**Kick-off: tracked stair climber for wheelchairs**

Stations, schools and town halls without a lift need to take wheelchair users up and down straight stairs. We will build a battery-driven tracked machine with a platform. The person stays seated in their own chair, and one attendant works it.

**Needs**
- Payload 230 kg, chair included, on stairs of 25 to 35 degrees with noses up to 330 mm apart along the slope. Stairs are from 1,000 mm clear width.
- Chairs: manual ones with 600 mm rear wheels, tyre centres 584 mm apart and 684 mm over the hand rims, and powered chairs, which sit lower and carry their weight further forward.
- The machine must cross the top step without pitching the passenger.
- Climb at 5 m/min or faster with full payload. Supply 24 V, travel motor 350 W, 0.67 hours of running per charge.
- Boarding slope at most 18 degrees. The attendant must not have to push the loaded chair up it.
- A power loss or a released control must stop the machine on the stairs. It must then be possible to bring the passenger down without power.
- Own mass at most 300 kg. One person wheels it empty between stairs. Stored length at most 1.6 m.
- Use is indoors and under cover, with damp and grit.

**Business**
- 150 machines a year.
- Works cost at most EUR 10,000, with little money tied up in tooling.
- We are a medium-sized maker of mobility equipment with a general metalworking shop, paint line and assembly hall. Regional suppliers offer castings, forgings, plastics, rubber, extrusions, springs, gears, hydraulics and electronics.

---

**What the stairs ask**

I plan for 250 kg own mass. A parts tally may come out nearer 265 kg, so I size the loads with that: 495 kg all up, or 4,856 N. On 35 degrees this gives 2,785 N along the slope and 3,978 N on it.

The tracks touch the ground over 859 mm. With noses 330 mm apart, the lowest nose under them is at most 330 mm from the front axle and the highest at least 529 mm. The plumb line of machine and passenger must fall between those two.

**Keeping the weight between two noses**

A floor fixed to the chassis would have to lean back 35 degrees on the flat to be level on the steepest flight. I hinge it at the rear instead, with 63 degrees of travel. On 35 degrees it leans back 27, which uses 62.

Leaning back also moves the load uphill. A centre 410 mm ahead of the pivot and 582 mm above it ends up 410 cos 27 - 582 sin 27 = 101 mm ahead. I estimate plumb lines at 434 mm with the rated load and 355 mm with a powered chair. The second leaves only 25 mm. A passenger who leans 40 kg forward by 250 mm all but uses that up, and beyond it the machine would tip down the stairs. Before release the front axle must therefore move further downhill, by a distance to be worked out for leaning and braking, and the caster and ramp feet must make room for it.

With the floor level, a powered chair's centre lies 490 mm ahead of the pivot and asks 2,256 N x 0.49 m = 1,106 N m. The tilt cylinder gives 10 kN on an arm of at least 180 mm, 1,800 N m, and the rest lifts the platform itself. It is a self-contained electro-hydraulic unit. Its check valves hold the floor, and no hoses cross the machine.

**Crossing the top step**

A straight track tips through the whole stair angle when the weight passes the top nose. I make the bottom run bend. A front rail 360 mm long between hinges rises 13 degrees, and a 215 mm centre rail follows it at 22. Together that is 35 degrees, the steepest flight. The centre rail's rear pin moves 25 mm, in slots that allow 29.

If the whole weight stands on one nose under the middle hinge, the rail needs 4,856 N x 0.36 m = 1.75 kN m. The rail cylinder gives 16 kN x 110 mm = 1.76 kN m. That is enough, with nothing spare, and a jolt could make the rails give way under the passenger. Before release the cylinder's pressure must rise from 127 bar, which is 16 kN on its 40 mm bore, to 200 bar, which gives 16 x 200 / 127 = 25 kN; a thicker barrel would strike the front cover. It then moves more slowly. Its lever, lugs and pins have to be recalculated, and so have the front hinges' stubs, each of which would pass 12.5 kN into a 6 mm plate.

The bent rails' lever would stand where the tilt cylinder's eye lies when the floor is right down. The controller therefore bends the rails only with the floor raised 8 degrees or more.

**Tracks that slide**

Road wheels would let a nose push the belt up between them. Ten acetal plates, 6 mm thick, back the track from sprocket to idler instead. Their screw heads lie 1.5 mm under the running face.

The track is rubber with steel cords, 75 mm wide, and its teeth are faced with nylon fabric to slide at a friction of about 0.2. Two 750 N gas springs a side push each idler out. They let it give way by up to 16 mm when the rails bend.

**One motor for both tracks**

Two motors could steer, but straight stairs don't need it, and they would have to be kept in step. One 350 W motor drives a 25 mm through shaft.

- Torque needed: (2,785 + 0.2 x 3,978) N x 63.7 mm = 228 N m.
- Ratio: 25 in a bought planetary gearhead, then 50/20 and 40/17 in our own spur reducer, 147 in all.
- Speed: 2,250 / 147 = 15.3 rpm, at 400 mm a turn 6.1 m/min.
- Torque available: 197 N m continuous, 395 peak. A full climb asks 116 % of the rating for about a minute a flight, and the speed controller limits current and heat.
- Gearhead: 228 / 5.88 = 39 N m, against 80 rated.

Each bearing housing reaches into its sprocket, so the outer 6005 bearing stands only 22.5 mm from the track's middle. I estimate 4.2 kN on it at most in a rated climb, against a static rating of 6.55. The motor's peak torque would bring about 6 kN, which leaves too little for an estimate, so the bearing has to be recalculated for that or the peak current set lower.

**Boarding**

The ramp must climb about 375 mm. A single stage that fits under the floor is about 0.88 m long and would slope 25 degrees. A rigid 1.4 m ramp would break the stored length. Two stages, drawing out 851 and 410 mm, bring the slope to 15.6 degrees.

Their kerbs, hollow in the upper ramp, suit aluminium extrusion. Two dies are cheap beside folding and welding 600 ramp sections a year.

The chair needs 2,256 x sin 15.6 = 607 N, and rolling drag of 3 % takes 65 N. The wheels must also mount a step of about 5 mm between the stages and one of about 9 mm at the floor's front edge. The second is the harder, since the chair's whole weight is on the ramp until its rear wheels reach the top. With two thirds of it on 340 mm wheels, that edge asks 1,449 N x 54.6 / 161 = 491 N more, 1,163 N in all.

About 1 m of belt is then still out and the coil's radius is 37 mm. A 25 N m winch would pull only 670 N there. I gear the same 90 W motor down by 300 instead of 150, which gives 50 N m and 1,340 N, 15 % more than needed. The drum's key then bears about 130 N/mm2, half the yield strength of its aluminium. At 10 rpm the chair is up in about a minute instead of half a minute.

**Wheels for the empty machine**

Two 150 mm wheels and a caster take over when the chassis is drawn up under the lowered floor. The tracks then clear the ground by only 10 mm, so door sills need care.

**Making 150 a year**

The cost aim rules out casting patterns and press tools. The frames are sawn tube and laser-cut plate, welded. S355 carries the main loads, and S235 does most of the rest. Plates get tabs, saddles and folded edges, and pivot bosses are reamed in line after welding. Covers and cases are folded sheet. The reducer case is milled from 6061 block, with the seats of each half cut in one set-up. Only the track needs a mould.

**Stopping, and getting down without power**

The slope alone puts 2,785 x 0.0637 / 147 = 1.2 N m on the motor. The spring-applied brake holds 2.5. Its supply runs through the main contactor, the drive's ready contact and a relay fed through the stop button, belt switch and run switches, so any of these closes it.

Without power, one pull handle lifts the brake and the motor creeps on a resistor, at an estimated 3 m/min. The other handle lowers the floor as the chassis levels out.

**Cables**

Two 12 V 24 Ah packs sit between the idlers, each fused at 80 A. Main leads are 10 mm2. Looms follow clips on the side beams, and those to the platform cross at the tilt axis, where they twist instead of stretching. The breakers, contactors and terminal box on the chassis are sealed units. The speed controllers sit in a gasketed case under the front cover.

**Assembly and service**

The welded chassis takes the complete drive from below, then rails, idlers, sprockets, tracks, electrics and covers. The platform is pinned on after that, with its handle frame shimmed and bolted in. To change a track, a draw bolt pulls the idler in and the sprocket's outer ring comes off.

**Check against the brief**

The model doesn't yet have two changes needed before release: it still lacks the front axle further downhill and the higher pressure in the rail cylinder.

- Payload and stairs: rated load within the noses by estimate. A powered chair has 25 mm in hand and must be winched right back, and the empty machine has an estimated 28 mm; both are too little. There is no anti-tip support, so the controller measures the load's centre and refuses a bad one. To be tested with ballast.
- Chairs: the 584 mm wheel track, 612 over 28 mm tyres, fits between the ramp kerbs, 633 apart, and the 684 mm hand rims pass between the ramp hooks, whose plates stand 714 apart. Powered chairs' widths aren't given. Their wheels must run between 167 and 633 mm across, so the buyer has to name the models.
- Top step: geometry met at 35 degrees, but the rail cylinder as drawn has no reserve. Ride to be tested.
- Speed: 6.1 m/min at the motor's rated speed, where 5 is asked. A full climb loads it 16 % above its rating and slows it somewhat, so this is to be tested.
- Supply and motor: met, 24 V and 350 W.
- Running time: in continuous full climbing the travel motor draws about 21 A, or 14 Ah in 0.67 h, from 24 Ah. The brake, controls and cylinders draw more on top, and lead batteries give less at that rate, so the time isn't shown. The charge for a whole duty cycle must be worked out from the battery maker's discharge curve, with larger packs if it falls short, and then tested. The motor's heat over successive flights must be worked out too.
- Stair width: met, 816 mm over the guards and 832 over the parked strap hooks, on stairs of 1,000.
- Boarding: slope met at 15.6 degrees, with 18 allowed. Boarding without a push is met by calculation: the winch pulls 1,340 N where slope, drag and the harder step ask 1,163 N. Its pull over both steps is to be tested.
- Stop and rescue: provided. Creep speed to be tested. Packs can be changed only on the level.
- Mass: met, 250 to 265 kg against 300.
- Wheeling empty: provided, with 10 mm under the tracks. Push force to be tested.
- Stored length: met as drawn, about 1.4 m. That leaves 0.2 m for moving the front axle.
- Damp and grit: sealed units, gaskets and coating. To be tested.
- Volume and tooling: one mould and two extrusion dies.
- Cost: not costed, so the EUR 10,000 is still open until the parts list and hours are priced. Laser-cut weldments, a single travel drive and bought hydraulic units serve it.

design.py (build123d, millimetres) builds the pieces and their assembly, and ends with product, the parts list, where each made piece names the folder of its shop programs. Its other words: bodies: what moves as one, the first standing still; joins: how the copies of a body hold; joints: a tree, each at 0 in the pose drawn; stops: copies that meet at the end of a range; loops: pins that close a linkage; couples: gears, screws, belts and cables; springs: their two ends; cables: drawn only; order: each copy with the way it comes from, and how far; show: about six seconds of the product at work; carries: the load of its use; yearly: how many are made in a year; spec: the ratings, loads, sizes and flows of such a product; drives: what moves each axis; tools: tool points with their payload. Part 1 of 7:

FILE: design.py
"""Tracked platform stair climber for wheelchairs: bending rails, self-levelling floor, two-stage ramps, winch.

The chassis is drawn in x, y, z with y = 0 under the drive shaft. The platform is drawn in x, u, w from the
rear wheels' axle, and the idler carriers in x, a, b from the idlers' axis, a along the tail.
"""
import functools
import math

from build123d import *


# ---- stock
PLATE, TONGUE, SHOE, SHEET, SKIN = 6, 20, 3, 2, 1.5
PIN, PIN_FIT, BUSH = 20, 19.95, 23  # f7 pins in 20 x 23 composite bushes
TIGHT = 0.04  # a pin is so much thicker where it is pressed in
RIVET_BUSH = {4: (6.7, 9.5, 3.8), 5: (7.9, 11.1, 4.4), 6: (9.5, 12.7, 5.1)}  # threads in thin sheet: hole, body, height
RIVET_NUT = {4: (6, 7.6, 10.5, 4.5), 5: (7, 8.6, 12, 5.5), 6: (9, 10.6, 14, 6.5)}  # threads in tube walls: hole, head, length, thread
EYE, FORK_X = 23, 15  # width of a cylinder's eye; middle of the lugs beside it

# ---- tracks
TRACK_X, TRACK_W = 252.5, 75
CORD, CORDS_X = 1.2, (-35, 35)  # the ply is shut in by rubber at both edges
FACING = 0.6  # nylon fabric over the drive teeth: they slide on it, at a friction of 0.2 on acetal
NOSE_W, NOSE_EVERY = 2, 5  # the mould's noses carry the ply, and leave a groove between every fifth pair of teeth
SHAFT_Z = 84  # also the radius over the tread
TEETH, TOOTH_PITCH, TOOTH_R = 20, 20, 5
PITCH_R = TEETH * TOOTH_PITCH / (2 * math.pi)
ROOT_R, BACK_R = 61.5, 69.5  # the band's two faces on a sprocket
DRUM_R = ROOT_R - TOOTH_R
WHEEL_W, RING_D, RING_BORE, RING_PCD, RING_SCREWS = 68, 132, 60, 82, 6
CORNER_D, PRESS_D = 50, 80
CORNER = (859, SHAFT_Z - DRUM_R + CORNER_D / 2)  # where the ground contact ends
IDLER, TAIL_ANGLE = (1050, 260), 40
PRESS = (865, 280)  # the roller that keeps the top run under the floor

# ---- drive frame
BEAM, BEAM_X, BEAM_Z, BEAM_Y = 40, 177, 172, (-33, 840)
INSIDE = BEAM_X + BEAM / 2  # the side plates' inner faces
PLATE_X, OUTSIDE = INSIDE + PLATE / 2, INSIDE + PLATE
CHEEK_X = 2 * TRACK_X - PLATE_X
BAY = TRACK_X - OUTSIDE  # half the room between tower plate and outer cheek
FRONT_TUBE, UPPER_TUBE, ANCHOR_TUBE = (-3, 166), (820, BEAM_Z), (891, 110)
PIVOT = (885, 342)
FRONT_PLATE = [(-50, 46, 8), (50, 46), (66, 30, 6), (165, 30, 20), (205, 75, 15), (205, 186, 6), (-33, 186, 6), (-50, 140, 20)]
SKID_Z, SKID_END = 24, (1035, 172)  # the plates' lower edges keep 9 or more above a stair nose that lies between two lugs
TOWER_PLATE = [(655, SKID_Z, 10), (CORNER[0], SKID_Z, 30), (*SKID_END, 10), (1000, 215, 10), (925, 250, 30), (925, 372, 30),
               (850, 372, 30), (835, 225, 20), (790, 186, 30), (655, 186, 10)]
OUTER_CHEEK = [(655, SKID_Z, 15), (CORNER[0], SKID_Z, 30), (*SKID_END, 4), (1025, 184, 4), (981, 147, 6), (950, 165, 10), (925, 165), (915, 185, 8), (862, 190, 8),
               (835, 96, 15), (655, 96, 30)]
STUBS_Y, CHEEK_SCREW = (93, 795), (762, 82)
NOSE_POST_Y, NOSE_POST_Z = 74, (42, BEAM_Z - BEAM / 2)  # backs the front plate where the rail hangs on it
LOOM_CLIPS_Y, DUCT_X = (480, 610), 151
SENSOR, SENSOR_HOLES = (72, 44, 20), [(-28, 14), (28, -14)]
TAIL_SENSOR, MID_SENSOR, FRONT_SENSOR = ((888, 135), 70), ((735, 122), 0), (75, 126)
SENSOR_LEAD = (880, 200)  # where the tail sensor leads pass the tower plates
COUNTER_SWITCH = (105, 0, SHAFT_Z + 27)
COVER_X, COVER_SCREW_X, COVER_SCREW_Z = 150, 133, 164
COVER = [(-34.5, 157), (-34.5, 188), (70, 226), (265, 226), (420, 196)]
COVER_SLOT, COVER_HOLE, COVER_SIDE_SCREWS = (32, 298), (100, 130), [(95, 212), (240, 212)]
SIDE_COVER_Y, SIDE_COVER_SCREWS = (-30, 650), (10, 380, 530)

# ---- bending rails
HINGE_Z, HINGE_A, HINGE_B, HINGE_C = 64, 135, 495, 710
RAIL_LIFT, SLOT_TRAVEL, ROLLER_D = 13, 29, 30
SLIDE_Z, SLIDE_T, SLIDE_W, SLIDE_SCREW_X = SHAFT_Z - DRUM_R, 6, 74, 28.5
SLIDE_SINK = 12  # the screw heads lie 1.5 under the running face
SLIDE_LEAD, SLIDE_LEAD_ANGLE = 6, 30  # the slope at each end of a slide plate
SHOE_Z = SLIDE_Z + SLIDE_T
RAIL_Z, LIP_Z, SHOE_W = SHOE_Z + SHOE, 21, 89
RAIL_Y, RAIL_CROSS = (168, 450), (400, HINGE_Z)
CHEEK_FOOT = (18, 32)  # from its pin: each rail cheek stands on the front shoe, where that runs on past the tube
NOSE_SHOE, FRONT_SHOE, CENTRE_SHOE, SUPPORT_SOLE = (54, 132), (142, 478), (512, 648), (664, 834)
# the plates back the track from sprocket to idler; the gap at the knee is what its bend closes
NOSE_SLIDE, FRONT_SLIDE, CENTRE_SLIDE, SUPPORT_SLIDE = (48, 136), (139, 481), (509, 651), (660, 838)
NOSE_SCREWS, FRONT_SCREWS, CENTRE_SCREWS, REAR_SCREWS = (18, 72), (21, 81, 141, 201, 317), (21, 71, 121), (20, 100, 160)  # from the slide plate's front end
RAIL_RAM = ((70, 180), (400, 150))
RAIL_FLAG = [(34, 84, 1), (56, 84, 1), (56, 46, 1), (86, 46, 1), (86, 62, 1), (64, 62, 1), (64, 98, 1), (34, 98, 1)]  # x, z: a finger for each rail switch
RAIL_SWITCH, BEND_SWITCH = (42, 91, 19), (78, 104, 16)  # x, z, and how far each is set out: gaps of 3 at the ends of the stroke
SWITCH_L = 45

# ---- drive
MOTOR_W, MOTOR_RPM, GEARHEAD = 350, 2250, 25  # speed and ratio
FINAL, FIRST = (2.5, 17, 40), (2, 20, 50)  # module, pinion, wheel
BACKLASH = 0.15
COUNTER_Y = FINAL[0] * (FINAL[1] + FINAL[2]) / 2
MOTOR_Y = COUNTER_Y + FIRST[0] * (FIRST[1] + FIRST[2]) / 2
RATIO = GEARHEAD * FINAL[2] / FINAL[1] * FIRST[2] / FIRST[1]
SHAFT_D, SHAFT_END, SHAFT_SHOULDERS = 25, 280, (-102, 120)
CASE_X, CASE_SPLIT, CASE_R, CASE_WALLS = (-150, -56), -103, 60, (16, 18)
CASE_SCREWS = [(-44, -44), (-44, 44), (36, -52), (36, 52), (150, -48), (150, 48)]
CASE_DOWELS, STAY, OIL_PLUG, DRAIN_SEAT = [(112, 50), (178, -26)], (180, 14), (-88, 100), (16, 4)  # the drain plug is sunk flush, out of the stairs' way
DOWEL_SLOT = (5.02, 1)  # width (F8), and room each way along the line of the dowels: the first one places the case, the second only clocks it
GEAR_X, SECOND_X, PINION_X = (-132, -102), (-100, -77), (-99, -76)
OUTPUT_BORE, SECOND_BORE, PINION_BORE, PINION_HUB = 28, 30, 20, (34, 14)  # both wheels are shrunk on over two keys
GEARHEAD_L, MOTOR_L, GEARHEAD_PCD, MOTOR_PCD, BRAKE_PCD = 62, 130, 90, 64, 72
# each housing's nose reaches into its sprocket, so the outer 6005 stands 22.5 from the track's middle and takes 4.2 kN at most of a rated climb (C0 6.55)
HOUSING_X, HOUSING_D, PILOT_D, BEARINGS_X, HOUSING_END = 135, 62, 55, (148, 224), 240
FLOAT = 1.5  # room at each end of a housing's bearings: shims fill it on the right, and the left pair floats
HOUSING_SCREWS = [(s * 38, t * 16) for s in (-1, 1) for t in (-1, 1)]
SPROCKET_KEY_X, SPROCKET_KEY_L, HUB_X, O_RING_X = 260, 36, (HOUSING_END + 1.5, SHAFT_END + 0.5), (141, 144.4)
B6005, B6004, B6203, B16006 = (25, 32, 47, 12), (20, 27, 42, 12), (17, 24.4, 40, 12), (30, 37, 55, 9)  # bore, inner ring, outside, width
COUNTER_SEAT, REDUCER_SEAT = B6203[2] - 0.02, B16006[2] - 0.02  # N7

# ---- idler carriers (a, b along and across the tail)
FORK_A, FORK_IN, FORK_T, FORK_B = -80, 43.5, 5, 30
GUIDE_A, GUIDE_B, GUIDE_BOLTS = (-196, -132), 40, [(-170, -27), (-170, 27)]
SPRING_X, SPRING_A, IDLER_TRAVEL = 31, (-258, -104), (-16, 12)  # 12 of take-up is 24 of track
DRAW_BOLT, DRAW_NUT_L = (15, 21), 24  # x, b: screwed home it draws the idler in for a change of track; in use it is backed off and locked
FORK_DOWELS, PIN_SLOT = [(0, -11.5), (0, 11.5)], 10.3  # dowels clock the fork on its rod, and the spring pin clocks the rod in the tower plate
TAIL_SOLE_A, TAIL_SOLE_B, TAIL_SLIDE_A = (-247, -70), -51, -250

# ---- batteries and control case
BATTERY, PACK_X, PACK_A, PACK_B = (175, 166, 125), 95, (-148, 26), (-45, 114)
PACK_W, PACK_SCREW_B, KNOB_A, PACK_SOCKETS = 182, 105, 46, (-125, 0)
POLE, TONGUE_B = (70, BATTERY[1] / 2 - 22), -10  # the front tab hooks under a slot's edge at TONGUE_B
BRIDGE_A, BRIDGE_H, PAD_T = (-100, -25), 18, 20  # the lid's bridge holds the battery down, on a foam pad that is squeezed by 5.5
CONTROL_X, CONTROL_Y, CONTROL_Z, CONTROL_SCREWS = 150, (208, 344), (76, 127), (235, 325)  # its underside stays 10 above a stair nose under the bent rails
CONTROL_LID_SCREWS = [(s * 162, y) for s in (-1, 1) for y in (220, 276, 332)]
GASKET_T, GASKET_W, GASKET_OUT = 6, 9, (6, 2)  # how far it lies outside the case's sides and ends; the lid comes down on its bushes, and squeezes it to 3.8
LID_Z = CONTROL_Z[1] + RIVET_BUSH[4][2]
# one gland for each cable: thread, the cable that it closes on, places on the lid
GLANDS = {"Supply": (12, 6, [(-62, 298), (-62, 324)]), "Motor": (12, 4.3, [(104, 322), (132, 309), (134, 244)]), "Loom": (16, 9, [(-58, 266), (108, 268)])}
BOARD, BOARD_AT, BOARD_HOLES, STANDOFF = (110, 62, 1.6), (88, 244), (51, 27), 8
# the board's terminal blocks: place of the middle, ways, heading
BOARD_PLUGS = {"supply": ((-48, 10), 2, -90), "brake": ((46, 0), 2, -90), "relay": ((-12, 24), 2, 0), "loom": ((20, 24), 12, 0), "switches": ((-32, 24), 4, 0),
    "speeds": ((-48, -9), 6, -90)}
# units with two ears: length, width, height
DRIVER, TRAVEL_RELAY, RESISTOR, WINCH_RELAY, LEVEL, PLC = (116, 58, 38), (60, 28, 30), (60, 28, 16), (66, 26, 40), (56, 28, 18), (130, 48, 28)
CONTACTOR, REVERSER, BREAKER, SMALL_BREAKER, POWER_POST = (76, 36, 30), (84, 60, 40), (74, 48, 30), (60, 30, 18), (76, 30, 18)
CONTROL_UNITS = [(DRIVER, (-116, 276), -90), (DRIVER, (-4, 276), 90), (TRAVEL_RELAY, (132, 309), 90), (RESISTOR, (102, 309), 90)]  # a lane of 54 between the drivers takes the lugs
LEVEL_X = 100

# ---- breaker plate: sealed units in the open on the upper tube, where a hand reaches them from behind the back wall, or from the side when the floor is raised
BREAKER_PLATE, BREAKER_PLATE_T, ROD_NOTCH = (140, 684, 872), 4, (26, 764)
POWER_UNITS = {"Main breaker": (BREAKER, (-72, 831), 90), "Main contactor": (CONTACTOR, (-100, 770), 0), "Power post": (POWER_POST, (-122, 830), 90),
               "Rail contactor": (REVERSER, (-76, 717), 0), **{f"{name} breaker": (SMALL_BREAKER, (-6, 785 + 33 * k), 0) for k, name in enumerate(("Rail", "Winch", "Control"))}}
STUDS, BOOT = {BREAKER: (14, -10), CONTACTOR: (14, 0), POWER_POST: (14, 0), SMALL_BREAKER: (10, -6)}, (14, 12)  # half the studs' pitch and their row; a rubber boot
JUNCTION, JUNCTION_AT, JUNCTION_SCREWS, JUNCTION_GLAND_Z = (80, 150, 40), (98, 775), [(0, -64), (0, 36)], 22
# the terminal box's glands: the face, and the place on it
JUNCTION_GLANDS = {"loom": ("under", 22, -50), "counter": ("under", 22, -22), "front": ("under", 22, 6), "left middle": ("under", -22, -22), "right middle": ("under", -22, 6),
                   "rail coils": ("inner", -53), "main coil": ("inner", -29), "minus": ("inner", 13), "winch feed": ("inner", 37), "control feed": ("inner", 61),
                   "right tail": ("rear", -22), "level": ("rear", 0), "left tail": ("rear", 22), "winch": ("top", -26, 61), "panel": ("top", 26, 61)}

# ---- platform (u, w)
TILT, TILT_MAX, PIVOT_UW = 12, 63, (160, 277)
# The controller's set point: the floor leans back by TILT on the flat, and by more as the chassis pitches, up to RECLINE on the steepest flight.
# On 35 degrees the plumb line then cuts the tracks at y 358 empty, 434 with the rated load (its centre at u -250, 600 above the floor) and 355 with a powered chair
# (u -330, 450 above it). The lowest stair nose that carries them is at y 331 at most, the highest at 528 at least. Before a flight the controller finds the load's
# centre from the tilt cylinder's pressure at two angles, and refuses one that would plumb outside y 350 to 500
STAIR, RECLINE = 35, 27
LEAN_LIMIT = 32  # a switch in the main contactor's coil circuit opens when the floor leans back so far; on the level the rated load then plumbs 160 inside the corner rollers
# The bent rails' lever stands where the tilt cylinder's eye lies when the floor is right down. So the controller interlocks the two, for the bend button and the manual box too:
# it bends the rails only while the floor stands 8 degrees or more off the chassis, and takes the floor below that only while the straight-rail switch is made
SIDE_X = 389
SIDE_IN = SIDE_X - PLATE / 2
UNDER, DECK, FLOOR_W, FLOOR_T = 165, 195, 259, 4
SIDE_TUBE_X, SIDE_TUBE_U = 362, (-770, 68)
FRONT_CROSS_U, CROSS_U, SPINE_X, SPINE_L = -800, (-595, -390, -137), (49, 200), 145
BEARER_X, BEARER_U, REAR_MEMBER_U, FLOOR_SCREWS_U = (36, 364), (-770, 27), 57, (-740, -380, -20)
SEAM = (-812, DECK - 4)  # the seam along the side tube runs on into the side plate
SIDE_PLATE = [(-858, 264, 4), (-858, 203, 6), (-826, UNDER, 6), (SIDE_TUBE_U[0], UNDER), (SIDE_TUBE_U[0], SEAM[1]), (*SEAM, 1.5), (SEAM[0], DECK, 1.5),
              (SIDE_TUBE_U[1], DECK), (SIDE_TUBE_U[1], UNDER), (187, UNDER), (256, 262, 10), (260, 392, 6), (200, 392, 6), (86, 264, 6)]
LEG_PLATE = [(-107, UNDER), (-99, 66, 8), (0, -36, 28), (187, UNDER)]
LEG_INNER = [(-107, 189), (-99, 66, 8), (0, -36, 28), (66, 36, 10), (66, 189)]
LEG_INNER_X, LEG_WEB_U, WHEEL_X, WHEEL_D, FLAG = 329, -93, 358.5, 150, 28
LEG_GAP = (-50, 10)  # the leg plate's seam is left open between its two welds
LEG_TAB, RATING_PLATE, RATING_PLATE_AT = (78, 106), (80, 28), (76, 130)
BRACE, BRACE_X, BRACE_D = ((-563, 136), (LEG_WEB_U, 97)), 370, 20
BRACE_GUSSET = [(-650, UNDER), (-647, 144, 4), (-590, 118, 4), (BRACE[0][0], 118), (BRACE[0][0], UNDER)]
EAR = [(-835, 240), (-835, 314, 14), (-790, 314, 10), (-712, 302, 14), (-706, 240)]
EAR_X, EAR_HOOK = SIDE_IN - PLATE / 2, (-730, 284)
GUARD, GUARD_X, GUARD_D, GUARD_R, GUARD_FLAT = [(-811, 296), (-622, 546), (212, 642)], 397, 22, 45, 46
CASTER_U, CASTER_D, CASTER_H, TRAIL, CASTER_BOLTS = -881.5, 130, 175, 40, (36, 40)
CASTER_W = CASTER_H - WHEEL_D / 2
TILT_RAM = ((-338, 155), (795, 65))  # on the platform, on the chassis
BACK_WALL, WALL_SCREWS_X, WALL_FOOT_U, WALL_TOP_W = [(42, 260.5), (86, 260.5), (182.5, 405), (182.5, 494)], (-300, -100, 100, 300), 58, 485
RELIEF_D, RELIEF_U = 34, -740  # the apron's slots end in round holes beside the bearers, since each wheel bends the apron down on to the ramp
TAPE_X, TAPE_U, BUFFER_X = (205, 340), (RELIEF_U + RELIEF_D / 2 + 5, 35), BEAM_X

# ---- ramps
RAMP_X, RAMP_W, RAMP_T, RAMP_DECK, RAMP_LIP, RAMP_Z = 200, 258, 3, 4, 25, (198, 235)
KERB_TOP, RAMP_PLAY, LOWER_WEB, RIB_FOOT = 253, 1.5, 3.5, 20  # kerbs as high as the floor lets them be, and a rib under the lower deck
UPPER_U, LOWER_U, TOE_MITRE = (-868, 23), (-848, -200), 60  # the lower ramp lands on the corner where its mitre begins
GUIDE_U, GUIDE_H, RAMP_ROLLER, RAMP_AXLE = (-857, 27), 42, 34, (10, 215)
STOP_U, STOP_ROD = -858, (-430, 214)
FEET_BOLT_X, FEET_BOLT_U, FEET_X, FEET = 113, -848, (71, 321), (227, 172, 135, 93)
TOE_U, TOE_SCREWS_X, TOE_SCREW_U = (-900, UPPER_U[0]), (140, 260), -880
FLAP_U, FLAP_TOP = (-66, -6), -11  # from its pivot; it hangs when stowed, and lies down on the floor as a wedge
LEVER_AT, HOOK_AT, HOOK_X = (-903, 243.5), (-880, 237), 362  # the hooks stand outside a chair's hand rims, wherever it runs between the kerbs
HOOK_STOP, HOOK_LIFT, HOOK_SPRING_PIN = 18, 33, 115  # radius of the stop pin and the spring's pin; the hook's swing; where the spring's pin stands
STOP_SCREWS = [(-844, HOOK_AT[1] - HOOK_STOP), (-844, HOOK_AT[1])]
LEVER = [(0, 0), (6, -110), (62, -184)]
RAMP_OUT = RAMP_AXLE[0] - RAMP_ROLLER / 2 - STOP_U
TOE_OUT, RAMP_DROP = STOP_ROD[0] - FEET_BOLT_U - 8, 34
LOCK_HOLE, LOCK_GAP = 8, 0.5  # a plunger under each upper ramp springs into the lower one when that is drawn right out

# ---- handle frame
POST_SHIM = 1  # the handle frame is so much narrower, each side, than the platform it drops into
POST_X = SIDE_IN - POST_SHIM - PLATE / 2
POST_IN, POST_OUT, WEB_X = POST_X - PLATE / 2, POST_X + PLATE / 2, 335
POST_FRONT = [(184, 603), (227, 771), (263, 832)]
POST_REAR = [(272, 480), (262, 630), (312, 826)]
PANEL = [(268, 840), (296, 960), (342, 960), (386, 888)]
POST = [(122, 220, 8), (205, 220, 8), (248, 268, 10), (254, 392), (272, 470), (262, 630), (315, 838), *PANEL[::-1], (227, 771), (184, 603), (184, 400), (122, 296, 8)]
HANDLE_PINS, BELT_BOLT = [(150, 238), (178, 248)], (240, 690)
POST_BOLTS = [(226, 322), (226, 372)]  # from inside: the pins place the frame, and these clamp it against 750 N m a side
HANDLE, HANDLE_D, HANDLE_R, GRIP_X = [(300, 885), (326, 976), (284, 1205)], 25, 50, (190, 316)
WINCH_BEAM_U, WINCH_BEAM_W, WINCH, WINCH_CHEEK = 184, (470, 600), (288, 535), 66
WINCH_BOLTS, WINCH_PCD, WINCH_COVER_SCREWS = [(x, w) for x in (-32, 32) for w in (505, 565)] + [(0, 571)], 78, (-45, 45)
EYE_BOLT = (222, 580)
FAIRLEAD_U, FAIRLEAD_D, FAIRLEAD_GAP, BELT_SLOT, BELT_PIN = 214, 16, 8, 26, (-20, 0)  # the winch belt runs between two round bars, clear of the slot's edges
PANEL_DEVICES = {"stop": 150, "key": -150, "mode": -95, "way": 95, "bend": 45, "gauge": -35}
PANEL_LAMPS, PANEL_ROW, PANEL_COVER_SCREWS, PANEL_SLOTS = (194, 216, 238, 260), 36, (-220, 0, 220), (51, 70)
LOOM_HOLE, MANUAL_LEAD = (POST_IN - 24, WINCH_BEAM_U + 22), (-WEB_X - 8, 22)
MANUAL_AT, MANUAL = (-283, 66), (104, 48, 42)
HEADREST_POST, HEADREST_SOCKET, SET_PIN_Y, HEADREST_STEPS = (-170, 374), (30, 116), 100, range(0, 201, 40)
ARM, ARM_PIVOT, ARM_TAIL, ARM_REACH = 20, (356, 36), 16, 258  # the headrest's arm is drawn folded down; swung forward, it brings the pad over the chair's back
PLC_X, PANEL_LEVEL_X, SOUNDER_X, WINCH_RELAY_X, LEAN_SWITCH_X = -250, 215, 130, 292, 68
RELEASE_X, RELEASE_U = 120, WINCH_BEAM_U + 22  # two pull handles on the winch beam: the right one lowers the floor, the left one lifts the travel brake

# ---- the wheelchair that stands on the floor
CHAIR_AXLE, CHAIR_R, CHAIR_WHEEL_X, CHAIR_X, CHAIR_CASTER = (-119, FLOOR_W + 301), 300, 292, 222, (-600, FLOOR_W + 76)

SIDES = (-1, 1)
SIDE, FRONT, TOP = Plane.YZ, Plane.XZ, Plane.XY
CUT = Mode.SUBTRACT
TAIL = Pos(0, *IDLER) * Rot(TAIL_ANGLE, 0, 0)
PLATFORM = Pos(0, *PIVOT) * Rot(-TILT, 0, 0) * Pos(0, -PIVOT_UW[0], -PIVOT_UW[1])


# ======================================================================== features
def heading(p, q):
    return math.degrees(math.atan2(q[1] - p[1], q[0] - p[0]))


def step(p, angle, along, left=0):
    """The point so far from p along a heading, and so far to its left."""
    c, s = math.cos(math.radians(angle)), math.sin(math.radians(angle))
    return (p[0] + along * c - left * s, p[1] + along * s + left * c)


def ring_of(pcd, count, start=0):
    return [step((0, 0), start + 360 * k / count, pcd / 2) for k in range(count)]


def tail(a, b=0):
    return step(IDLER, TAIL_ANGLE, a, b)


def outline(corners):
    """A face from corners (p, q) or (p, q, radius)."""
    with BuildSketch() as face:
        Polygon(*[c[:2] for c in corners], align=None)
        for c in corners:
            if len(c) > 2:
                fillet(face.vertices().sort_by_distance((c[0], c[1], 0))[0], c[2])
    return face.sketch


def oblong(p0, p1, q0, q1, r=0):
    return outline([(p, q, r) if r else (p, q) for p, q in ((p0, q0), (p1, q0), (p1, q1), (p0, q1))])


def slot(p, q, width):
    with BuildSketch() as face:
        with Locations(((p[0] + q[0]) / 2, (p[1] + q[1]) / 2)):
            SlotCenterToCenter(math.dist(p, q), width, rotation=heading(p, q))
    return face.sketch


def lug(foot, eye, r):
    """A plate that stands on the corners of foot and runs, counter-clockwise, round an eye of radius r."""
    touch = [step(eye, heading(eye, p) + way * math.degrees(math.acos(r / math.dist(eye, p))), r) for p, way in ((foot[-1], 1), (foot[0], -1))]
    start, end = (heading(eye, p) for p in touch)
    with BuildSketch() as face:
        with BuildLine():
            Polyline(touch[1], *foot, touch[0])
            ThreePointArc(touch[0], step(eye, start + (end - start) % 360 / 2, r), touch[1])
        make_face()
    return face.sketch


def strip(line, t, r=None):
    """The section of a folded sheet: line is one face, the metal lies to its left (to its right if t is negative)."""
    r, near, far = r or abs(t), [line[0]], [step(line[0], heading(*line[:2]), 0, t)]
    for p, q, n in zip(line, line[1:], line[2:]):
        turn_by = (heading(q, n) - heading(p, q) + 180) % 360 - 180
        hollow = turn_by * t > 0
        near.append((*q, r + abs(t) * hollow))
        far.append((*step(q, heading(p, q) + turn_by / 2, 0, t / math.cos(math.radians(turn_by / 2))), r + abs(t) * (not hollow)))
    return outline(near + [line[-1], step(line[-1], heading(*line[-2:]), 0, t)] + far[::-1])


def slab(face, start, end=None, plane=SIDE, mode=Mode.ADD):
    """Extrudes a face between two levels along x (SIDE), y (FRONT), z (TOP) or a plane's normal; one level is a thickness, centred."""
    start, end = (-start / 2, start / 2) if end is None else sorted((start, end))
    way = -1 if plane is FRONT else 1
    extrude(plane.offset(way * start) * (outline(face) if isinstance(face, list) else face), end - start, dir=plane.z_dir * way, mode=mode)


def rods(d, points, start, end=None, plane=TOP, mode=Mode.ADD):
    with BuildSketch() as circles:
        with Locations(*points):
            Circle(d / 2)
    slab(circles.sketch, start, end, plane, mode)


def holes(d, points, start=3000, end=None, plane=SIDE):
    rods(d, points, start, end, plane, CUT)


def nut_seats(d, places):
    """Countersunk holes for blind rivet nuts in a tube; z of each place points out of its wall."""
    with Locations(*places):
        CounterSinkHole(RIVET_NUT[d][0] / 2, RIVET_NUT[d][1] / 2, 6, counter_sink_angle=90)


def turn(profile, mode=Mode.ADD):
    """Revolves (diameter, z) corners about z."""
    revolve(Plane.XZ * outline([(c[0] / 2, *c[1:]) for c in profile]), Axis.Z, mode=mode)


def box_tube(w, h, wall, start, end=None, plane=SIDE):
    slab(oblong(-w / 2, w / 2, -h / 2, h / 2, 2 * wall), start, end, plane)
    slab(oblong(wall - w / 2, w / 2 - wall, wall - h / 2, h / 2 - wall, wall), start, end, plane, CUT)


def sleeve(d, bore, length, edge=0.4):
    turn([(bore + 2 * edge, 0), (d - 2 * edge, 0), (d, edge), (d, length - edge), (d - 2 * edge, length), (bore + 2 * edge, length), (bore, length - edge), (bore, edge)])


def groove(d, z):
    """Corners of a DIN 471 groove that begins at z, on a shaft of about d."""
    floor, width = {10: (9.6, 1.1), 20: (19, 1.3), 25: (23.9, 1.3)}[round(d)]
    return [(d, z), (floor, z), (floor, z + width), (d, z + width)]


def hexagon(flats, start, end, mode=Mode.ADD):
    slab(ring_of(flats / math.cos(math.pi / 6), 6), start, end, TOP, mode)


def keyway(d, width, depth, z, length, way=1):
    """A DIN 6885 keyway in a shaft along z, on its +y side or (way = -1) opposite."""
    slab(slot((0, z - (length - width) / 2), (0, z + (length - width) / 2), width), way * (d / 2 - depth), way * d, FRONT, CUT)


def hub_keyway(d, width, depth, both=False):
    top = d / 2 + depth
    slab(oblong(-width / 2, width / 2, -top if both else 0, top), 400, None, TOP, CUT)


def involute(module, count):
    """A 20 degree spur gear with a tooth on +x."""
    pitch, pressure = module * count / 2, math.radians(20)
    base, tip, root = pitch * math.cos(pressure), pitch + module, pitch - 1.25 * module
    half = (math.pi * module - BACKLASH) / (4 * pitch) + math.tan(pressure) - pressure
    first = max(base, root)

    def flank(r, middle, way):
        roll = math.acos(min(base / r, 1))
        return step((0, 0), middle + way * math.degrees(half - math.tan(roll) + roll), r)

    with BuildSketch() as face:
        with BuildLine():
            for k in range(count):
                middle = 360 * k / count
                for way in SIDES:
                    Spline(*[flank(first + (tip - first) * f, middle, way) for f in (0, 0.1, 0.3, 0.6, 1)])
                    if root < base:
                        Line(flank(root, middle, way), flank(base, middle, way))
                ThreePointArc(flank(tip, middle, -1), step((0, 0), middle, tip), flank(tip, middle, 1))
                ThreePointArc(flank(root, middle, 1), step((0, 0), middle + 180 / count, root), flank(root, middle + 360 / count, -1))
        make_face()
    return face.sketch


def pipe(points, d, wall=0, r=0):
    """A round tube or rod along corners in space, bent at radius r."""
    with BuildLine() as path:
        FilletPolyline(*points, radius=r) if len(points) > 2 else Line(*points)
    with BuildSketch() as section:
        Circle(d / 2)
        if wall:
            Circle(d / 2 - wall, mode=CUT)
    sweep(Plane(points[0], z_dir=Vector(points[1]) - Vector(points[0])) * section.sketch, path.wire())


def face_of(p, q):
    """The plane through the side-view line p to q: its y runs from p to q."""
    return Plane((0, *p), x_dir=(1, 0, 0), z_dir=(0, *step((0, 0), heading(p, q), 0, 1)))


def sensor_holes(centre, angle):
    return [step(centre, angle, *p) for p in SENSOR_HOLES]


def ears(unit, centre, angle=0):
    return [step(centre, angle, s * (unit[0] / 2 - 5)) for s in SIDES]


def zigzag(start, spots):
    return [(SLIDE_SCREW_X * (-1) ** k, start + y) for k, y in enumerate(spots)]


def two_rows(start, spots):
    return [(s * SLIDE_SCREW_X, start + y) for y in spots for s in SIDES]


PANEL_FRONT, PANEL_FACE = face_of(*PANEL[:2]), face_of(*PANEL[2:])
PANEL_COVER = [step(PANEL[0], heading(*PANEL[:2]), 26, -SHEET), step(PANEL[0], heading(*PANEL[:2]), 2, -SHEET), (313, 842),
               step(PANEL[3], heading(*PANEL[2:]), -2, -SHEET), step(PANEL[3], heading(*PANEL[2:]), -24, -SHEET)]
PANEL_SHELF = face_of(*PANEL_COVER[2:4]).offset(SHEET)
PANEL_SCREW_Y = (16, math.dist(*PANEL[2:]) - 15)
SHELF_UNITS = [(PLC, (PLC_X, 34)), (LEVEL, (PANEL_LEVEL_X, 22)), (LEVEL, (SOUNDER_X, 18)), (WINCH_RELAY, (WINCH_RELAY_X, 24)),
               (LEVEL, (LEAN_SWITCH_X, 18))]
BOARD_SCREWS = [(s * BOARD_HOLES[0], t * BOARD_HOLES[1]) for s in SIDES for t in SIDES]
POWER_SCREWS = [p for part in POWER_UNITS.values() for p in ears(*part)] + [step(JUNCTION_AT, 0, *p) for p in JUNCTION_SCREWS]
CASTER_HOLES = [(s * CASTER_BOLTS[0], t * CASTER_BOLTS[1]) for s in SIDES for t in SIDES]
UPPER_UNIT_SCREWS = ears(LEVEL, (LEVEL_X, 0))
FLAG_SCREW = (PIVOT_UW[0] + FLAG, PIVOT_UW[1])


# ======================================================================== drive frame
def make_side_beam():
    with BuildPart() as beam:
        box_tube(BEAM, BEAM, 3, *BEAM_Y, FRONT)
        nut_seats(5, [upward(0, y, BEAM / 2) for y in SIDE_COVER_SCREWS])
        nut_seats(6, [upward(0, y, -BEAM / 2, -1) for y in CONTROL_SCREWS])
    return beam.part


def make_nose_post():
    with BuildPart() as post:
        box_tube(BEAM, BEAM, 3, *NOSE_POST_Z, TOP)
    return post.part


def make_front_tube():
    with BuildPart() as tube:
        box_tube(60, 40, 4, 2 * (INSIDE - BEAM))
        nut_seats(5, [along(s * COVER_SCREW_X, -30, COVER_SCREW_Z - FRONT_TUBE[1], -1) for s in SIDES])
    return tube.part


def make_upper_tube():
    with BuildPart() as tube:
        box_tube(BEAM, BEAM, 3, 2 * (INSIDE - BEAM))
        nut_seats(4, [upward(*p, -BEAM / 2, -1) for p in UPPER_UNIT_SCREWS])
        holes(5, [(x, y - UPPER_TUBE[0]) for x, y in POWER_SCREWS if abs(y - UPPER_TUBE[0]) < BEAM / 2], 0, BEAM / 2, TOP)  # room for the screws' tips under the breaker plate
    return tube.part


def make_breaker_plate():
    half, front, rear = BREAKER_PLATE
    with BuildPart() as plate:
        slab(oblong(-half, half, front, rear, 6), 0, BREAKER_PLATE_T, TOP)
        slab(oblong(-ROD_NOTCH[0], ROD_NOTCH[0], front - 20, ROD_NOTCH[1], 12), 20, None, TOP, CUT)  # for the tilt cylinder's rod
        holes(4, POWER_SCREWS, plane=TOP)
        holes(24, [step(JUNCTION_AT, 0, *p) for face, *p in JUNCTION_GLANDS.values() if face == "under"], plane=TOP)
    return plate.part


def make_anchor_tube():
    with BuildPart() as tube:
        box_tube(50, 50, 3, 2 * INSIDE)
    return tube.part


def make_front_plate():
    with BuildPart() as plate:
        slab(FRONT_PLATE, PLATE)
        slab(slot((0, 0), (0, SHAFT_Z), PILOT_D + 0.4), 20, mode=CUT)  # the whole drive goes in from below
        holes(9, [(y, SHAFT_Z + z) for y, z in HOUSING_SCREWS])
        holes(11, [(STAY[0], SHAFT_Z + STAY[1])])
    return plate.part


def rail_holes():
    """What tower plate and outer cheek share: the rollers' slot, the corner pin, the gas springs' pin."""
    slab(slot((HINGE_C - SLOT_TRAVEL, HINGE_Z), (HINGE_C + 1, HINGE_Z), ROLLER_D + 0.4), 20, mode=CUT)
    holes(PIN, [CORNER])
    holes(10, [tail(SPRING_A[0])])


def make_tower_plate():
    with BuildPart() as plate:
        slab(TOWER_PLATE, PLATE)
        rail_holes()
        slab(slot(tail(SPRING_A[1] + IDLER_TRAVEL[0] - 1), IDLER, PIN_SLOT), 20, mode=CUT)
        holes(36.2, [PIVOT])
        holes(13, [PRESS, SENSOR_LEAD])
        holes(11, [tail(*p) for p in GUIDE_BOLTS])
        holes(4, sensor_holes(*MID_SENSOR))
    return plate.part


def make_outer_cheek():
    with BuildPart() as cheek:
        slab(OUTER_CHEEK, PLATE)
        rail_holes()
        holes(11, [tail(*GUIDE_BOLTS[0])])
        holes(4, sensor_holes(*TAIL_SENSOR))
        holes(6, [CHEEK_SCREW])
    return cheek.part


def make_rail_stub():
    with BuildPart() as stub:
        box_tube(30, 50, 3, 2 * BAY)
    return stub.part


def make_nose_tongue():
    foot = STUBS_Y[0] + 15 - HINGE_A
    with BuildPart() as tongue:
        slab(lug([(foot, 17), (foot, -22)], (0, 0), 22), TONGUE)
        holes(BUSH, [(0, 0)])
    return tongue.part


def make_nose_shoe():
    with BuildPart() as shoe:
        slab(strip([(-BAY, RAIL_Z), (SHOE_W / 2, RAIL_Z), (SHOE_W / 2, LIP_Z)], -SHOE), NOSE_SHOE[1] - NOSE_SHOE[0], None, FRONT)
        holes(4.5, two_rows(NOSE_SLIDE[0] - sum(NOSE_SHOE) / 2, NOSE_SCREWS), plane=TOP)
    return shoe.part


def make_support_sole():
    with BuildPart() as sole:
        slab(oblong(-BAY, BAY, *SUPPORT_SOLE), SHOE_Z, RAIL_Z, TOP)
        holes(4.5, zigzag(SUPPORT_SLIDE[0], REAR_SCREWS), plane=TOP)
    return sole.part


def make_tail_sole():
    with BuildPart() as sole:
        slab(oblong(-BAY, BAY, *TAIL_SOLE_A), TAIL_SOLE_B, TAIL_SOLE_B + SHOE, TOP)
        holes(4.5, zigzag(TAIL_SLIDE_A, REAR_SCREWS), plane=TOP)
    return sole.part


def make_rail_ram_lug():
    y, z = FRONT_TUBE[0] + 30, FRONT_TUBE[1]
    with BuildPart() as plate:
        slab(lug([(y, z + 16), (y, z - 16)], RAIL_RAM[0], 20), PLATE)
        holes(PIN, [RAIL_RAM[0]])
    return plate.part


def make_anchor_lug():
    y, z = ANCHOR_TUBE[0] - 25, ANCHOR_TUBE[1]
    with BuildPart() as plate:
        slab(lug([(y + 20, z - 45), (y + 44, z - 25), (y, z - 25), (y, z + 20)], TILT_RAM[1], 21), PLATE)
        holes(PIN, [TILT_RAM[1]])
    return plate.part


def make_pivot_boss():
    """The two bosses are reamed in line after welding."""
    with BuildPart() as boss:
        turn([(BUSH + 3, -5), (35, -5), (36, -4.5), (36, PLATE), (46, PLATE), (46, 14), (44, 15), (BUSH + 1, 15), (BUSH, 14.5), (BUSH, -3.5)])
    return boss.part


def make_battery_tray():
    with BuildPart() as tray:
        slab(strip([(PACK_A[0] - 2, 15), (PACK_A[0] - 2, PACK_B[0]), (KNOB_A + 12, PACK_B[0])], -SHOE), 2 * INSIDE)
        holes(RIVET_BUSH[6][0], [(s * PACK_X, KNOB_A) for s in SIDES], plane=TOP)
        for s in SIDES:
            slab(oblong(s * PACK_X - 21, s * PACK_X + 21, TONGUE_B - 5, TONGUE_B + 0.6, 1), PACK_A[0] - 10, PACK_A[0], FRONT, CUT)
    return tray.part


def make_sensor_plate():
    x, z = FRONT_SENSOR
    with BuildPart() as plate:
        slab(oblong(x - 38, x + 38, z - 22, FRONT_TUBE[1] + 8, 3), PLATE, None, FRONT)
        holes(4, sensor_holes(FRONT_SENSOR, 0), plane=FRONT)
    return plate.part


def make_switch_tab():
    top = FRONT_TUBE[1] - 20
    with BuildPart() as tab:
        slab(lug([(14, top), (-14, top)], COUNTER_SWITCH[1:], 10.5), SHOE)
        holes(12.3, [COUNTER_SWITCH[1:]])
    return tab.part


# ======================================================================== rails
def make_rail_tube():
    with BuildPart() as tube:
        box_tube(40, 50, 2, *RAIL_Y, FRONT)
    return tube.part


def make_rail_cheek():
    with BuildPart() as cheek:
        slab(lug([(90, -18), (90, 18)], (0, 0), 18), PLATE)
        slab(oblong(*CHEEK_FOOT, RAIL_Z - HINGE_Z, 0), PLATE)
        fillet(cheek.edges().filter_by(Axis.X).filter_by_position(Axis.Y, *CHEEK_FOOT).group_by(Axis.Z)[-1], PLATE / 2)
        holes(PIN, [(0, 0)])
    return cheek.part


def shoe_channel(span, screws):
    slab(strip([(-SHOE_W / 2, LIP_Z), (-SHOE_W / 2, RAIL_Z), (SHOE_W / 2, RAIL_Z), (SHOE_W / 2, LIP_Z)], -SHOE), *span, FRONT)
    holes(4.5, screws, plane=TOP)


def make_front_shoe():
    with BuildPart() as shoe:
        shoe_channel(FRONT_SHOE, zigzag(FRONT_SLIDE[0], FRONT_SCREWS))
    return shoe.part


def make_centre_shoe():
    with BuildPart() as shoe:
        shoe_channel(CENTRE_SHOE, zigzag(CENTRE_SLIDE[0], CENTRE_SCREWS))
    return shoe.part


def make_rail_cross_tube():
    with BuildPart() as tube:
        box_tube(60, 40, 4, 2 * TRACK_X - 40)
    return tube.part


def make_rail_lever():
    """It saddles the cross tube, so that its moment goes into two walls."""
    y, z = RAIL_CROSS
    with BuildPart() as lever:
        slab(lug([(y - 26, z + 20), (y + 30, z + 20), (y + 30, z - 16), (y + 52, z - 16)], RAIL_RAM[1], 19), PLATE)
        holes(PIN, [RAIL_RAM[1]])
    return lever.part


def make_rail_flag():
    with BuildPart() as flag:
        slab(RAIL_FLAG, -PLATE, 0, FRONT)
    return flag.part


def make_centre_rail():
    with BuildPart() as rail:
        slab(slot((HINGE_B, HINGE_Z), (HINGE_C, HINGE_Z), 44), TONGUE)
        slab([(CENTRE_SHOE[0], HINGE_Z - 22), (CENTRE_SHOE[0] + 8, RAIL_Z), (CENTRE_SHOE[1] - 8, RAIL_Z), (CENTRE_SHOE[1], HINGE_Z - 22)], TONGUE)
        holes(BUSH, [(HINGE_B, HINGE_Z), (HINGE_C, HINGE_Z)])
    return rail.part


def slide_plate(span, screws):
    length, rise = span[1] - span[0], SLIDE_LEAD * math.tan(math.radians(SLIDE_LEAD_ANGLE))
    slab(oblong(-SLIDE_W / 2, SLIDE_W / 2, 0, length, 4), 0, SLIDE_T, TOP)
    for end, inward_by in ((0, SLIDE_LEAD), (length, -SLIDE_LEAD)):
        slab([(end, 0), (end + inward_by, 0), (end, rise)], SLIDE_W, mode=CUT)
    with Locations(*[Pos(x, y, 0) * Rot(180, 0, 0) for x, y in screws]):
        CounterSinkHole(2.25, SLIDE_SINK / 2, SLIDE_T, counter_sink_angle=90)


def make_nose_slide():
    with BuildPart() as slide:
        slide_plate(NOSE_SLIDE, two_rows(0, NOSE_SCREWS))
    return slide.part


def make_front_slide():
    with BuildPart() as slide:
        slide_plate(FRONT_SLIDE, zigzag(0, FRONT_SCREWS))
    return slide.part


def make_centre_slide():
    with BuildPart() as slide:
        slide_plate(CENTRE_SLIDE, zigzag(0, CENTRE_SCREWS))
    return slide.part


def make_rear_slide():
    with BuildPart() as slide:
        slide_plate(SUPPORT_SLIDE, zigzag(0, REAR_SCREWS))
    return slide.part


def headed_pin(head, grip, pressed=True, high=4, tapped=None):
    """A seat under the head keeps it from turning in its lug. tapped: the end that has an M8 hole for a puller."""
    seat = [(PIN + TIGHT, 0), (PIN + TIGHT, PLATE - 0.7), (PIN_FIT, PLATE - 0.2)] if pressed else [(PIN_FIT, 0)]
    start, end = ([(0, z + deep), (8, z + deep), (8, z)] if tapped == name else [(0, z)] for name, z, deep in (("head", -high, 14), ("tip", grip + 4, -14)))
    turn([*start, (head - 1, -high), (head, 0.5 - high), (head, 0), *seat, *groove(PIN_FIT, grip), (PIN_FIT, grip + 3.2), (PIN_FIT - 1.6, grip + 4), *end[::-1]])


RAIL_GRIP, LONG_GRIP = 2 * FORK_X + PLATE + 0.3, 2 * (BAY + PLATE) + 3.5


def make_rail_pin():
    with BuildPart() as pin:
        headed_pin(26, RAIL_GRIP, tapped="head")
    return pin.part


def make_slide_pin():
    with BuildPart() as pin:
        headed_pin(35, LONG_GRIP, pressed=False, tapped="tip")
    return pin.part


def make_corner_pin():
    with BuildPart() as pin:
        headed_pin(35, LONG_GRIP)
    return pin.part


def make_slide_roller():
    with BuildPart() as roller:
        sleeve(ROLLER_D, PIN, BAY + PLATE - TONGUE / 2 - 0.2)
    return roller.part


def make_corner_roller():
    with BuildPart() as roller:
        sleeve(CORNER_D, BUSH, 2 * BAY - 1, 0.8)
    return roller.part


PRESS_W = 70


def make_press_roller():
    with BuildPart() as roller:
        sleeve(PRESS_D, PIN + 0.1, PRESS_W, 1)
    return roller.part


def make_roller_axle():
    shoulder = BAY - PRESS_W / 2 - 0.3
    end = shoulder + PRESS_W + 3.6
    with BuildPart() as axle:
        turn([(12, 0), (31, 0), (32, 0.5), (32, shoulder), (PIN_FIT, shoulder), *groove(PIN_FIT, end), (PIN_FIT, end + 3.2), (PIN_FIT - 1.6, end + 4), (0, end + 4),
            (0, 26), (12, 26)])
    return axle.part


# ======================================================================== track
def track_path():
    """The pitch line, from the sprocket's top round its front: (centre, radius, first heading, turn) and the straight after it."""
    wheels = [((0, SHAFT_Z), PITCH_R), (CORNER, CORNER_D / 2 + PITCH_R - DRUM_R), (IDLER, PITCH_R), (PRESS, -(PRESS_D / 2 + SHAFT_Z - PITCH_R))]
    runs = []
    for (p, r), (q, s) in zip(wheels, wheels[1:] + wheels[:1]):
        runs.append((heading(p, q) - math.degrees(math.asin((s - r) / math.dist(p, q))), math.sqrt(math.dist(p, q) ** 2 - (s - r) ** 2)))
    return [(p, r, before[0], ((run[0] - before[0]) % 360) - 360 * (r < 0), run[1]) for (p, r), before, run in zip(wheels, runs[-1:] + runs, runs)]


TRACK_PATH = track_path()
TRACK_LENGTH = sum(r * math.radians(sweep_by) + run for _, r, _, sweep_by, run in TRACK_PATH)
LUGS = round(TRACK_LENGTH / (2 * TOOTH_PITCH))


def on_track(s, radius):
    """The point s along the pitch line from the sprocket's front, at the height that a radius on the sprocket has."""
    s = (s + PITCH_R * math.radians((270 - TRACK_PATH[0][2]) % 360)) % TRACK_LENGTH
    for centre, r, first, sweep_by, run in TRACK_PATH:
        arc = r * math.radians(sweep_by)
        if s <= arc + run:
            return step(centre, first + sweep_by * min(s / arc, 1), max(s - arc, 0), PITCH_R - radius - r)
        s -= arc + run


def track_loop(radius):
    """What lies within the line round the wheels at the height that a radius on the sprocket has."""
    arcs = [[step(centre, first + sweep_by * share, 0, PITCH_R - radius - r) for share in (0, 0.5, 1)] for centre, r, first, sweep_by, _ in TRACK_PATH]
    with BuildSketch() as loop:
        with BuildLine():
            for arc, following in zip(arcs, arcs[1:] + arcs[:1]):
                ThreePointArc(*arc)
                Line(arc[2], following[0])
        make_face()
    return loop.sketch


def make_track_cords():
    """The ply on the pitch line that carries the pull."""
    with BuildPart() as cords:
        slab(track_loop(PITCH_R + CORD / 2), *CORDS_X)
        slab(track_loop(PITCH_R - CORD / 2), *CORDS_X, mode=CUT)
    return cords.part


def tooth_line(under=0):
    """What lies within the drive teeth, or (under = FACING) within the rubber behind their fabric."""
    pitch, half, land = TRACK_LENGTH / LUGS / 2, TOOTH_R - under, ROOT_R + under
    top = PITCH_R if under else PITCH_R - CORD / 2 - FACING
    with BuildSketch() as inside:
        with BuildLine():
            for k in range(2 * LUGS):
                ThreePointArc(on_track(pitch * k - half, land), on_track(pitch * k, DRUM_R + under), on_track(pitch * k + half, land))
                near, far = (pitch * (k + 0.5) + s * (NOSE_W / 2 + under) for s in SIDES)
                nose = [on_track(*c) for c in ((near, land), (near, top), (far, top), (far, land))] if k % NOSE_EVERY == 0 else []
                Polyline(on_track(pitch * k + half, land), *nose, on_track(pitch * ((k + 1) % (2 * LUGS)) - half, land))
        make_face()
    return inside.sketch

def make_track_facing():
    cords = make_track_cords()
    with BuildPart() as facing:
        slab(tooth_line(FACING), TRACK_W)
        slab(tooth_line(), TRACK_W, mode=CUT)
        add(cords, mode=CUT)
    return facing.part


def track_band(under=0):
    pitch = TRACK_LENGTH / LUGS / 2
    with BuildPart() as track:
        slab([on_track(2 * pitch * k + s, r) for k in range(LUGS) for s, r in ((-1.5, SHAFT_Z), (1.5, SHAFT_Z), (pitch - 3, BACK_R), (pitch + 3, BACK_R))], TRACK_W)
        slab(tooth_line(under), TRACK_W, mode=CUT)
    return track.part


def make_track():
    band, cords = track_band(FACING), make_track_cords()
    with BuildPart() as track:
        add(band)
        add(cords, mode=CUT)
    return track.part


def ring_screw_holes():
    for s in SIDES:
        holes(6, ring_of(RING_PCD, RING_SCREWS), s * WHEEL_W / 2, s * (WHEEL_W / 2 - 13), TOP)


SPROCKET_D, GROOVE_D = 2 * ROOT_R - 0.4, 2 * TOOTH_R + 1


def make_sprocket():
    half, (near, far), recess = WHEEL_W / 2, (x - TRACK_X for x in HUB_X), PILOT_D + 3
    with BuildPart() as sprocket:
        turn([(recess, -half), (SPROCKET_D, -half), (SPROCKET_D, half), (recess, half), (recess, far), (SHAFT_D + 1, far), (SHAFT_D, far - 0.5), (SHAFT_D, near + 0.5),
              (SHAFT_D + 1, near), (recess, near)])
        holes(GROOVE_D, ring_of(2 * ROOT_R, TEETH), plane=TOP)
        hub_keyway(SHAFT_D, 8, 3.3)  # in line with a groove, so that both tracks run in step
        ring_screw_holes()
    return sprocket.part


def make_side_ring():
    with BuildPart() as ring:
        turn([(RING_BORE, 0), (110, 0), (110, 4), (RING_D - 3, 4), (RING_D, 5.5), (RING_D, 6.5), (RING_D - 1, 7), (106, 7), (98, 3), (RING_BORE, 3)])
        holes(6.6, ring_of(RING_PCD, RING_SCREWS), plane=TOP)
    return ring.part


IDLER_BEARING = 30  # the bearings' outer faces, from the middle


def make_idler():
    half, seat = WHEEL_W / 2, B6004[2]
    with BuildPart() as idler:
        turn([(36, -half), (2 * DRUM_R - 1, -half), (2 * DRUM_R, 0.5 - half), (2 * DRUM_R, half - 0.5), (2 * DRUM_R - 1, half), (seat + 1, half), (seat, half - 0.5),
              (seat, IDLER_BEARING + 1.85), (44.5, IDLER_BEARING + 1.85), (44.5, IDLER_BEARING), (seat, IDLER_BEARING), (seat, -IDLER_BEARING), (36, -IDLER_BEARING)])
        ring_screw_holes()
    return idler.part


def make_idler_spacer():
    with BuildPart() as spacer:
        sleeve(B6004[2] - 0.2, 36, 2 * (IDLER_BEARING - B6004[3]))
    return spacer.part


def make_idler_sleeve():
    with BuildPart() as spacer:
        sleeve(26, PIN + 0.2, 2 * (IDLER_BEARING - B6004[3]))
    return spacer.part


def make_idler_collar():
    with BuildPart() as collar:
        sleeve(26, PIN + 0.2, FORK_IN - IDLER_BEARING)
    return collar.part


def make_idler_axle():
    end = 2 * (FORK_IN + FORK_T) - 0.5
    with BuildPart() as axle:
        turn([(0, -4), (27, -4), (28, -3.5), (28, 0), (PIN, 0), (PIN, end - 0.8), (PIN - 1.6, end), (10, end), (10, end - 24), (0, end - 24)])
    return axle.part


def make_idler_fork():
    out = FORK_IN + FORK_T
    with BuildPart() as fork:
        slab(strip([(-out, 30), (-out, FORK_A), (out, FORK_A), (out, 30)], FORK_T, 8), 2 * FORK_B, None, TOP)
        slab(lug([(FORK_A + 15, FORK_B), (FORK_A - 5, FORK_B), (FORK_A - 5, -FORK_B), (FORK_A + 15, -FORK_B)], (0, 0), 25), 200, mode=Mode.INTERSECT)
        holes(PIN + 0.3, [(0, 0)])
        holes(10.5, [(0, 0)], FORK_A - 1, 0, FRONT)
        holes(5, FORK_DOWELS, FORK_A - 1, 0, FRONT)
        holes(9, [DRAW_BOLT], FORK_A - 1, 0, FRONT)
    return fork.part


def make_guide_rod():
    """z runs down the tail from the fork. The head stops the carrier one way, the snap ring the other."""
    head, clip = FORK_A - GUIDE_A[1] + IDLER_TRAVEL[0], FORK_A - GUIDE_A[0] + IDLER_TRAVEL[1]
    with BuildPart() as rod:
        turn([(10, 0), (31, 0), (32, 0.5), (32, head), (24.95, head), *groove(24.95, clip), (24.95, clip + 5), (23, clip + 6), (0, clip + 6), (0, 16), (10, 16)])
        holes(10, [(0, FORK_A - SPRING_A[1])])
        holes(5, FORK_DOWELS, 0, 8, TOP)
    return rod.part


def make_guide_block():
    with BuildPart() as block:
        slab(oblong(*GUIDE_A, -GUIDE_B, GUIDE_B), 2 * BAY - 0.4)
        holes(28, [(0, 0)], plane=FRONT)
        holes(23, [(s * SPRING_X, 0) for s in SIDES], plane=FRONT)
        holes(9, [DRAW_BOLT], plane=FRONT)
        for s in SIDES:
            holes(10, GUIDE_BOLTS, s * BAY, s * (BAY - 24))
    return block.part


def grooved_pin(d, half, seat=0, low=0):
    """seat: the length under its upper groove that is pressed in. low: where it begins, if it runs on past its lower groove."""
    under, *rest = groove(d, half)
    shank, low = [(d, half - seat), (10 + TIGHT, half - seat), (10 + TIGHT, half)] if seat else [under], low or -half - 4
    turn([(0, low), (d - 1, low), (d, low + 0.5), *groove(d, -half - 1.1), *shank, *rest, (d, half + 3.5), (d - 1, half + 4), (0, half + 4)])


SPRING_PIN, ANCHOR_PIN = SPRING_X + 4.3, BAY + PLATE + 0.3


def make_spring_pin():
    with BuildPart() as pin:
        grooved_pin(9.95, SPRING_PIN, low=-BAY - PLATE - 1)
    return pin.part


def make_anchor_pin():
    with BuildPart() as pin:
        grooved_pin(9.95, ANCHOR_PIN, PLATE)
    return pin.part


# ======================================================================== drive; z of these pieces is x of the machine
GEAR_KEY_X, SECOND_KEY_X, PINION_KEY_X = sum(GEAR_X) / 2, sum(SECOND_X) / 2, (sum(PINION_X) + PINION_HUB[1]) / 2
CASE_ROOM, WHEEL_ROOM, PINION_ROOM = (CASE_X[0] + CASE_WALLS[0], CASE_X[1] - CASE_WALLS[1]), 110, 54
OUTPUT_SEAT, SECOND_SEAT, REDUCER_JOURNAL = OUTPUT_BORE + TIGHT, SECOND_BORE + TIGHT, B16006[0] + 0.01  # s6, s6, k6
OUTPUT_SEAT_X, REDUCER_JOURNAL_X = (GEAR_X[0] + 0.2, GEAR_X[1]), (CASE_ROOM[1] - 1, CASE_X[1] + 2)
SEAL_X = CASE_ROOM[1] + B16006[3] + 7
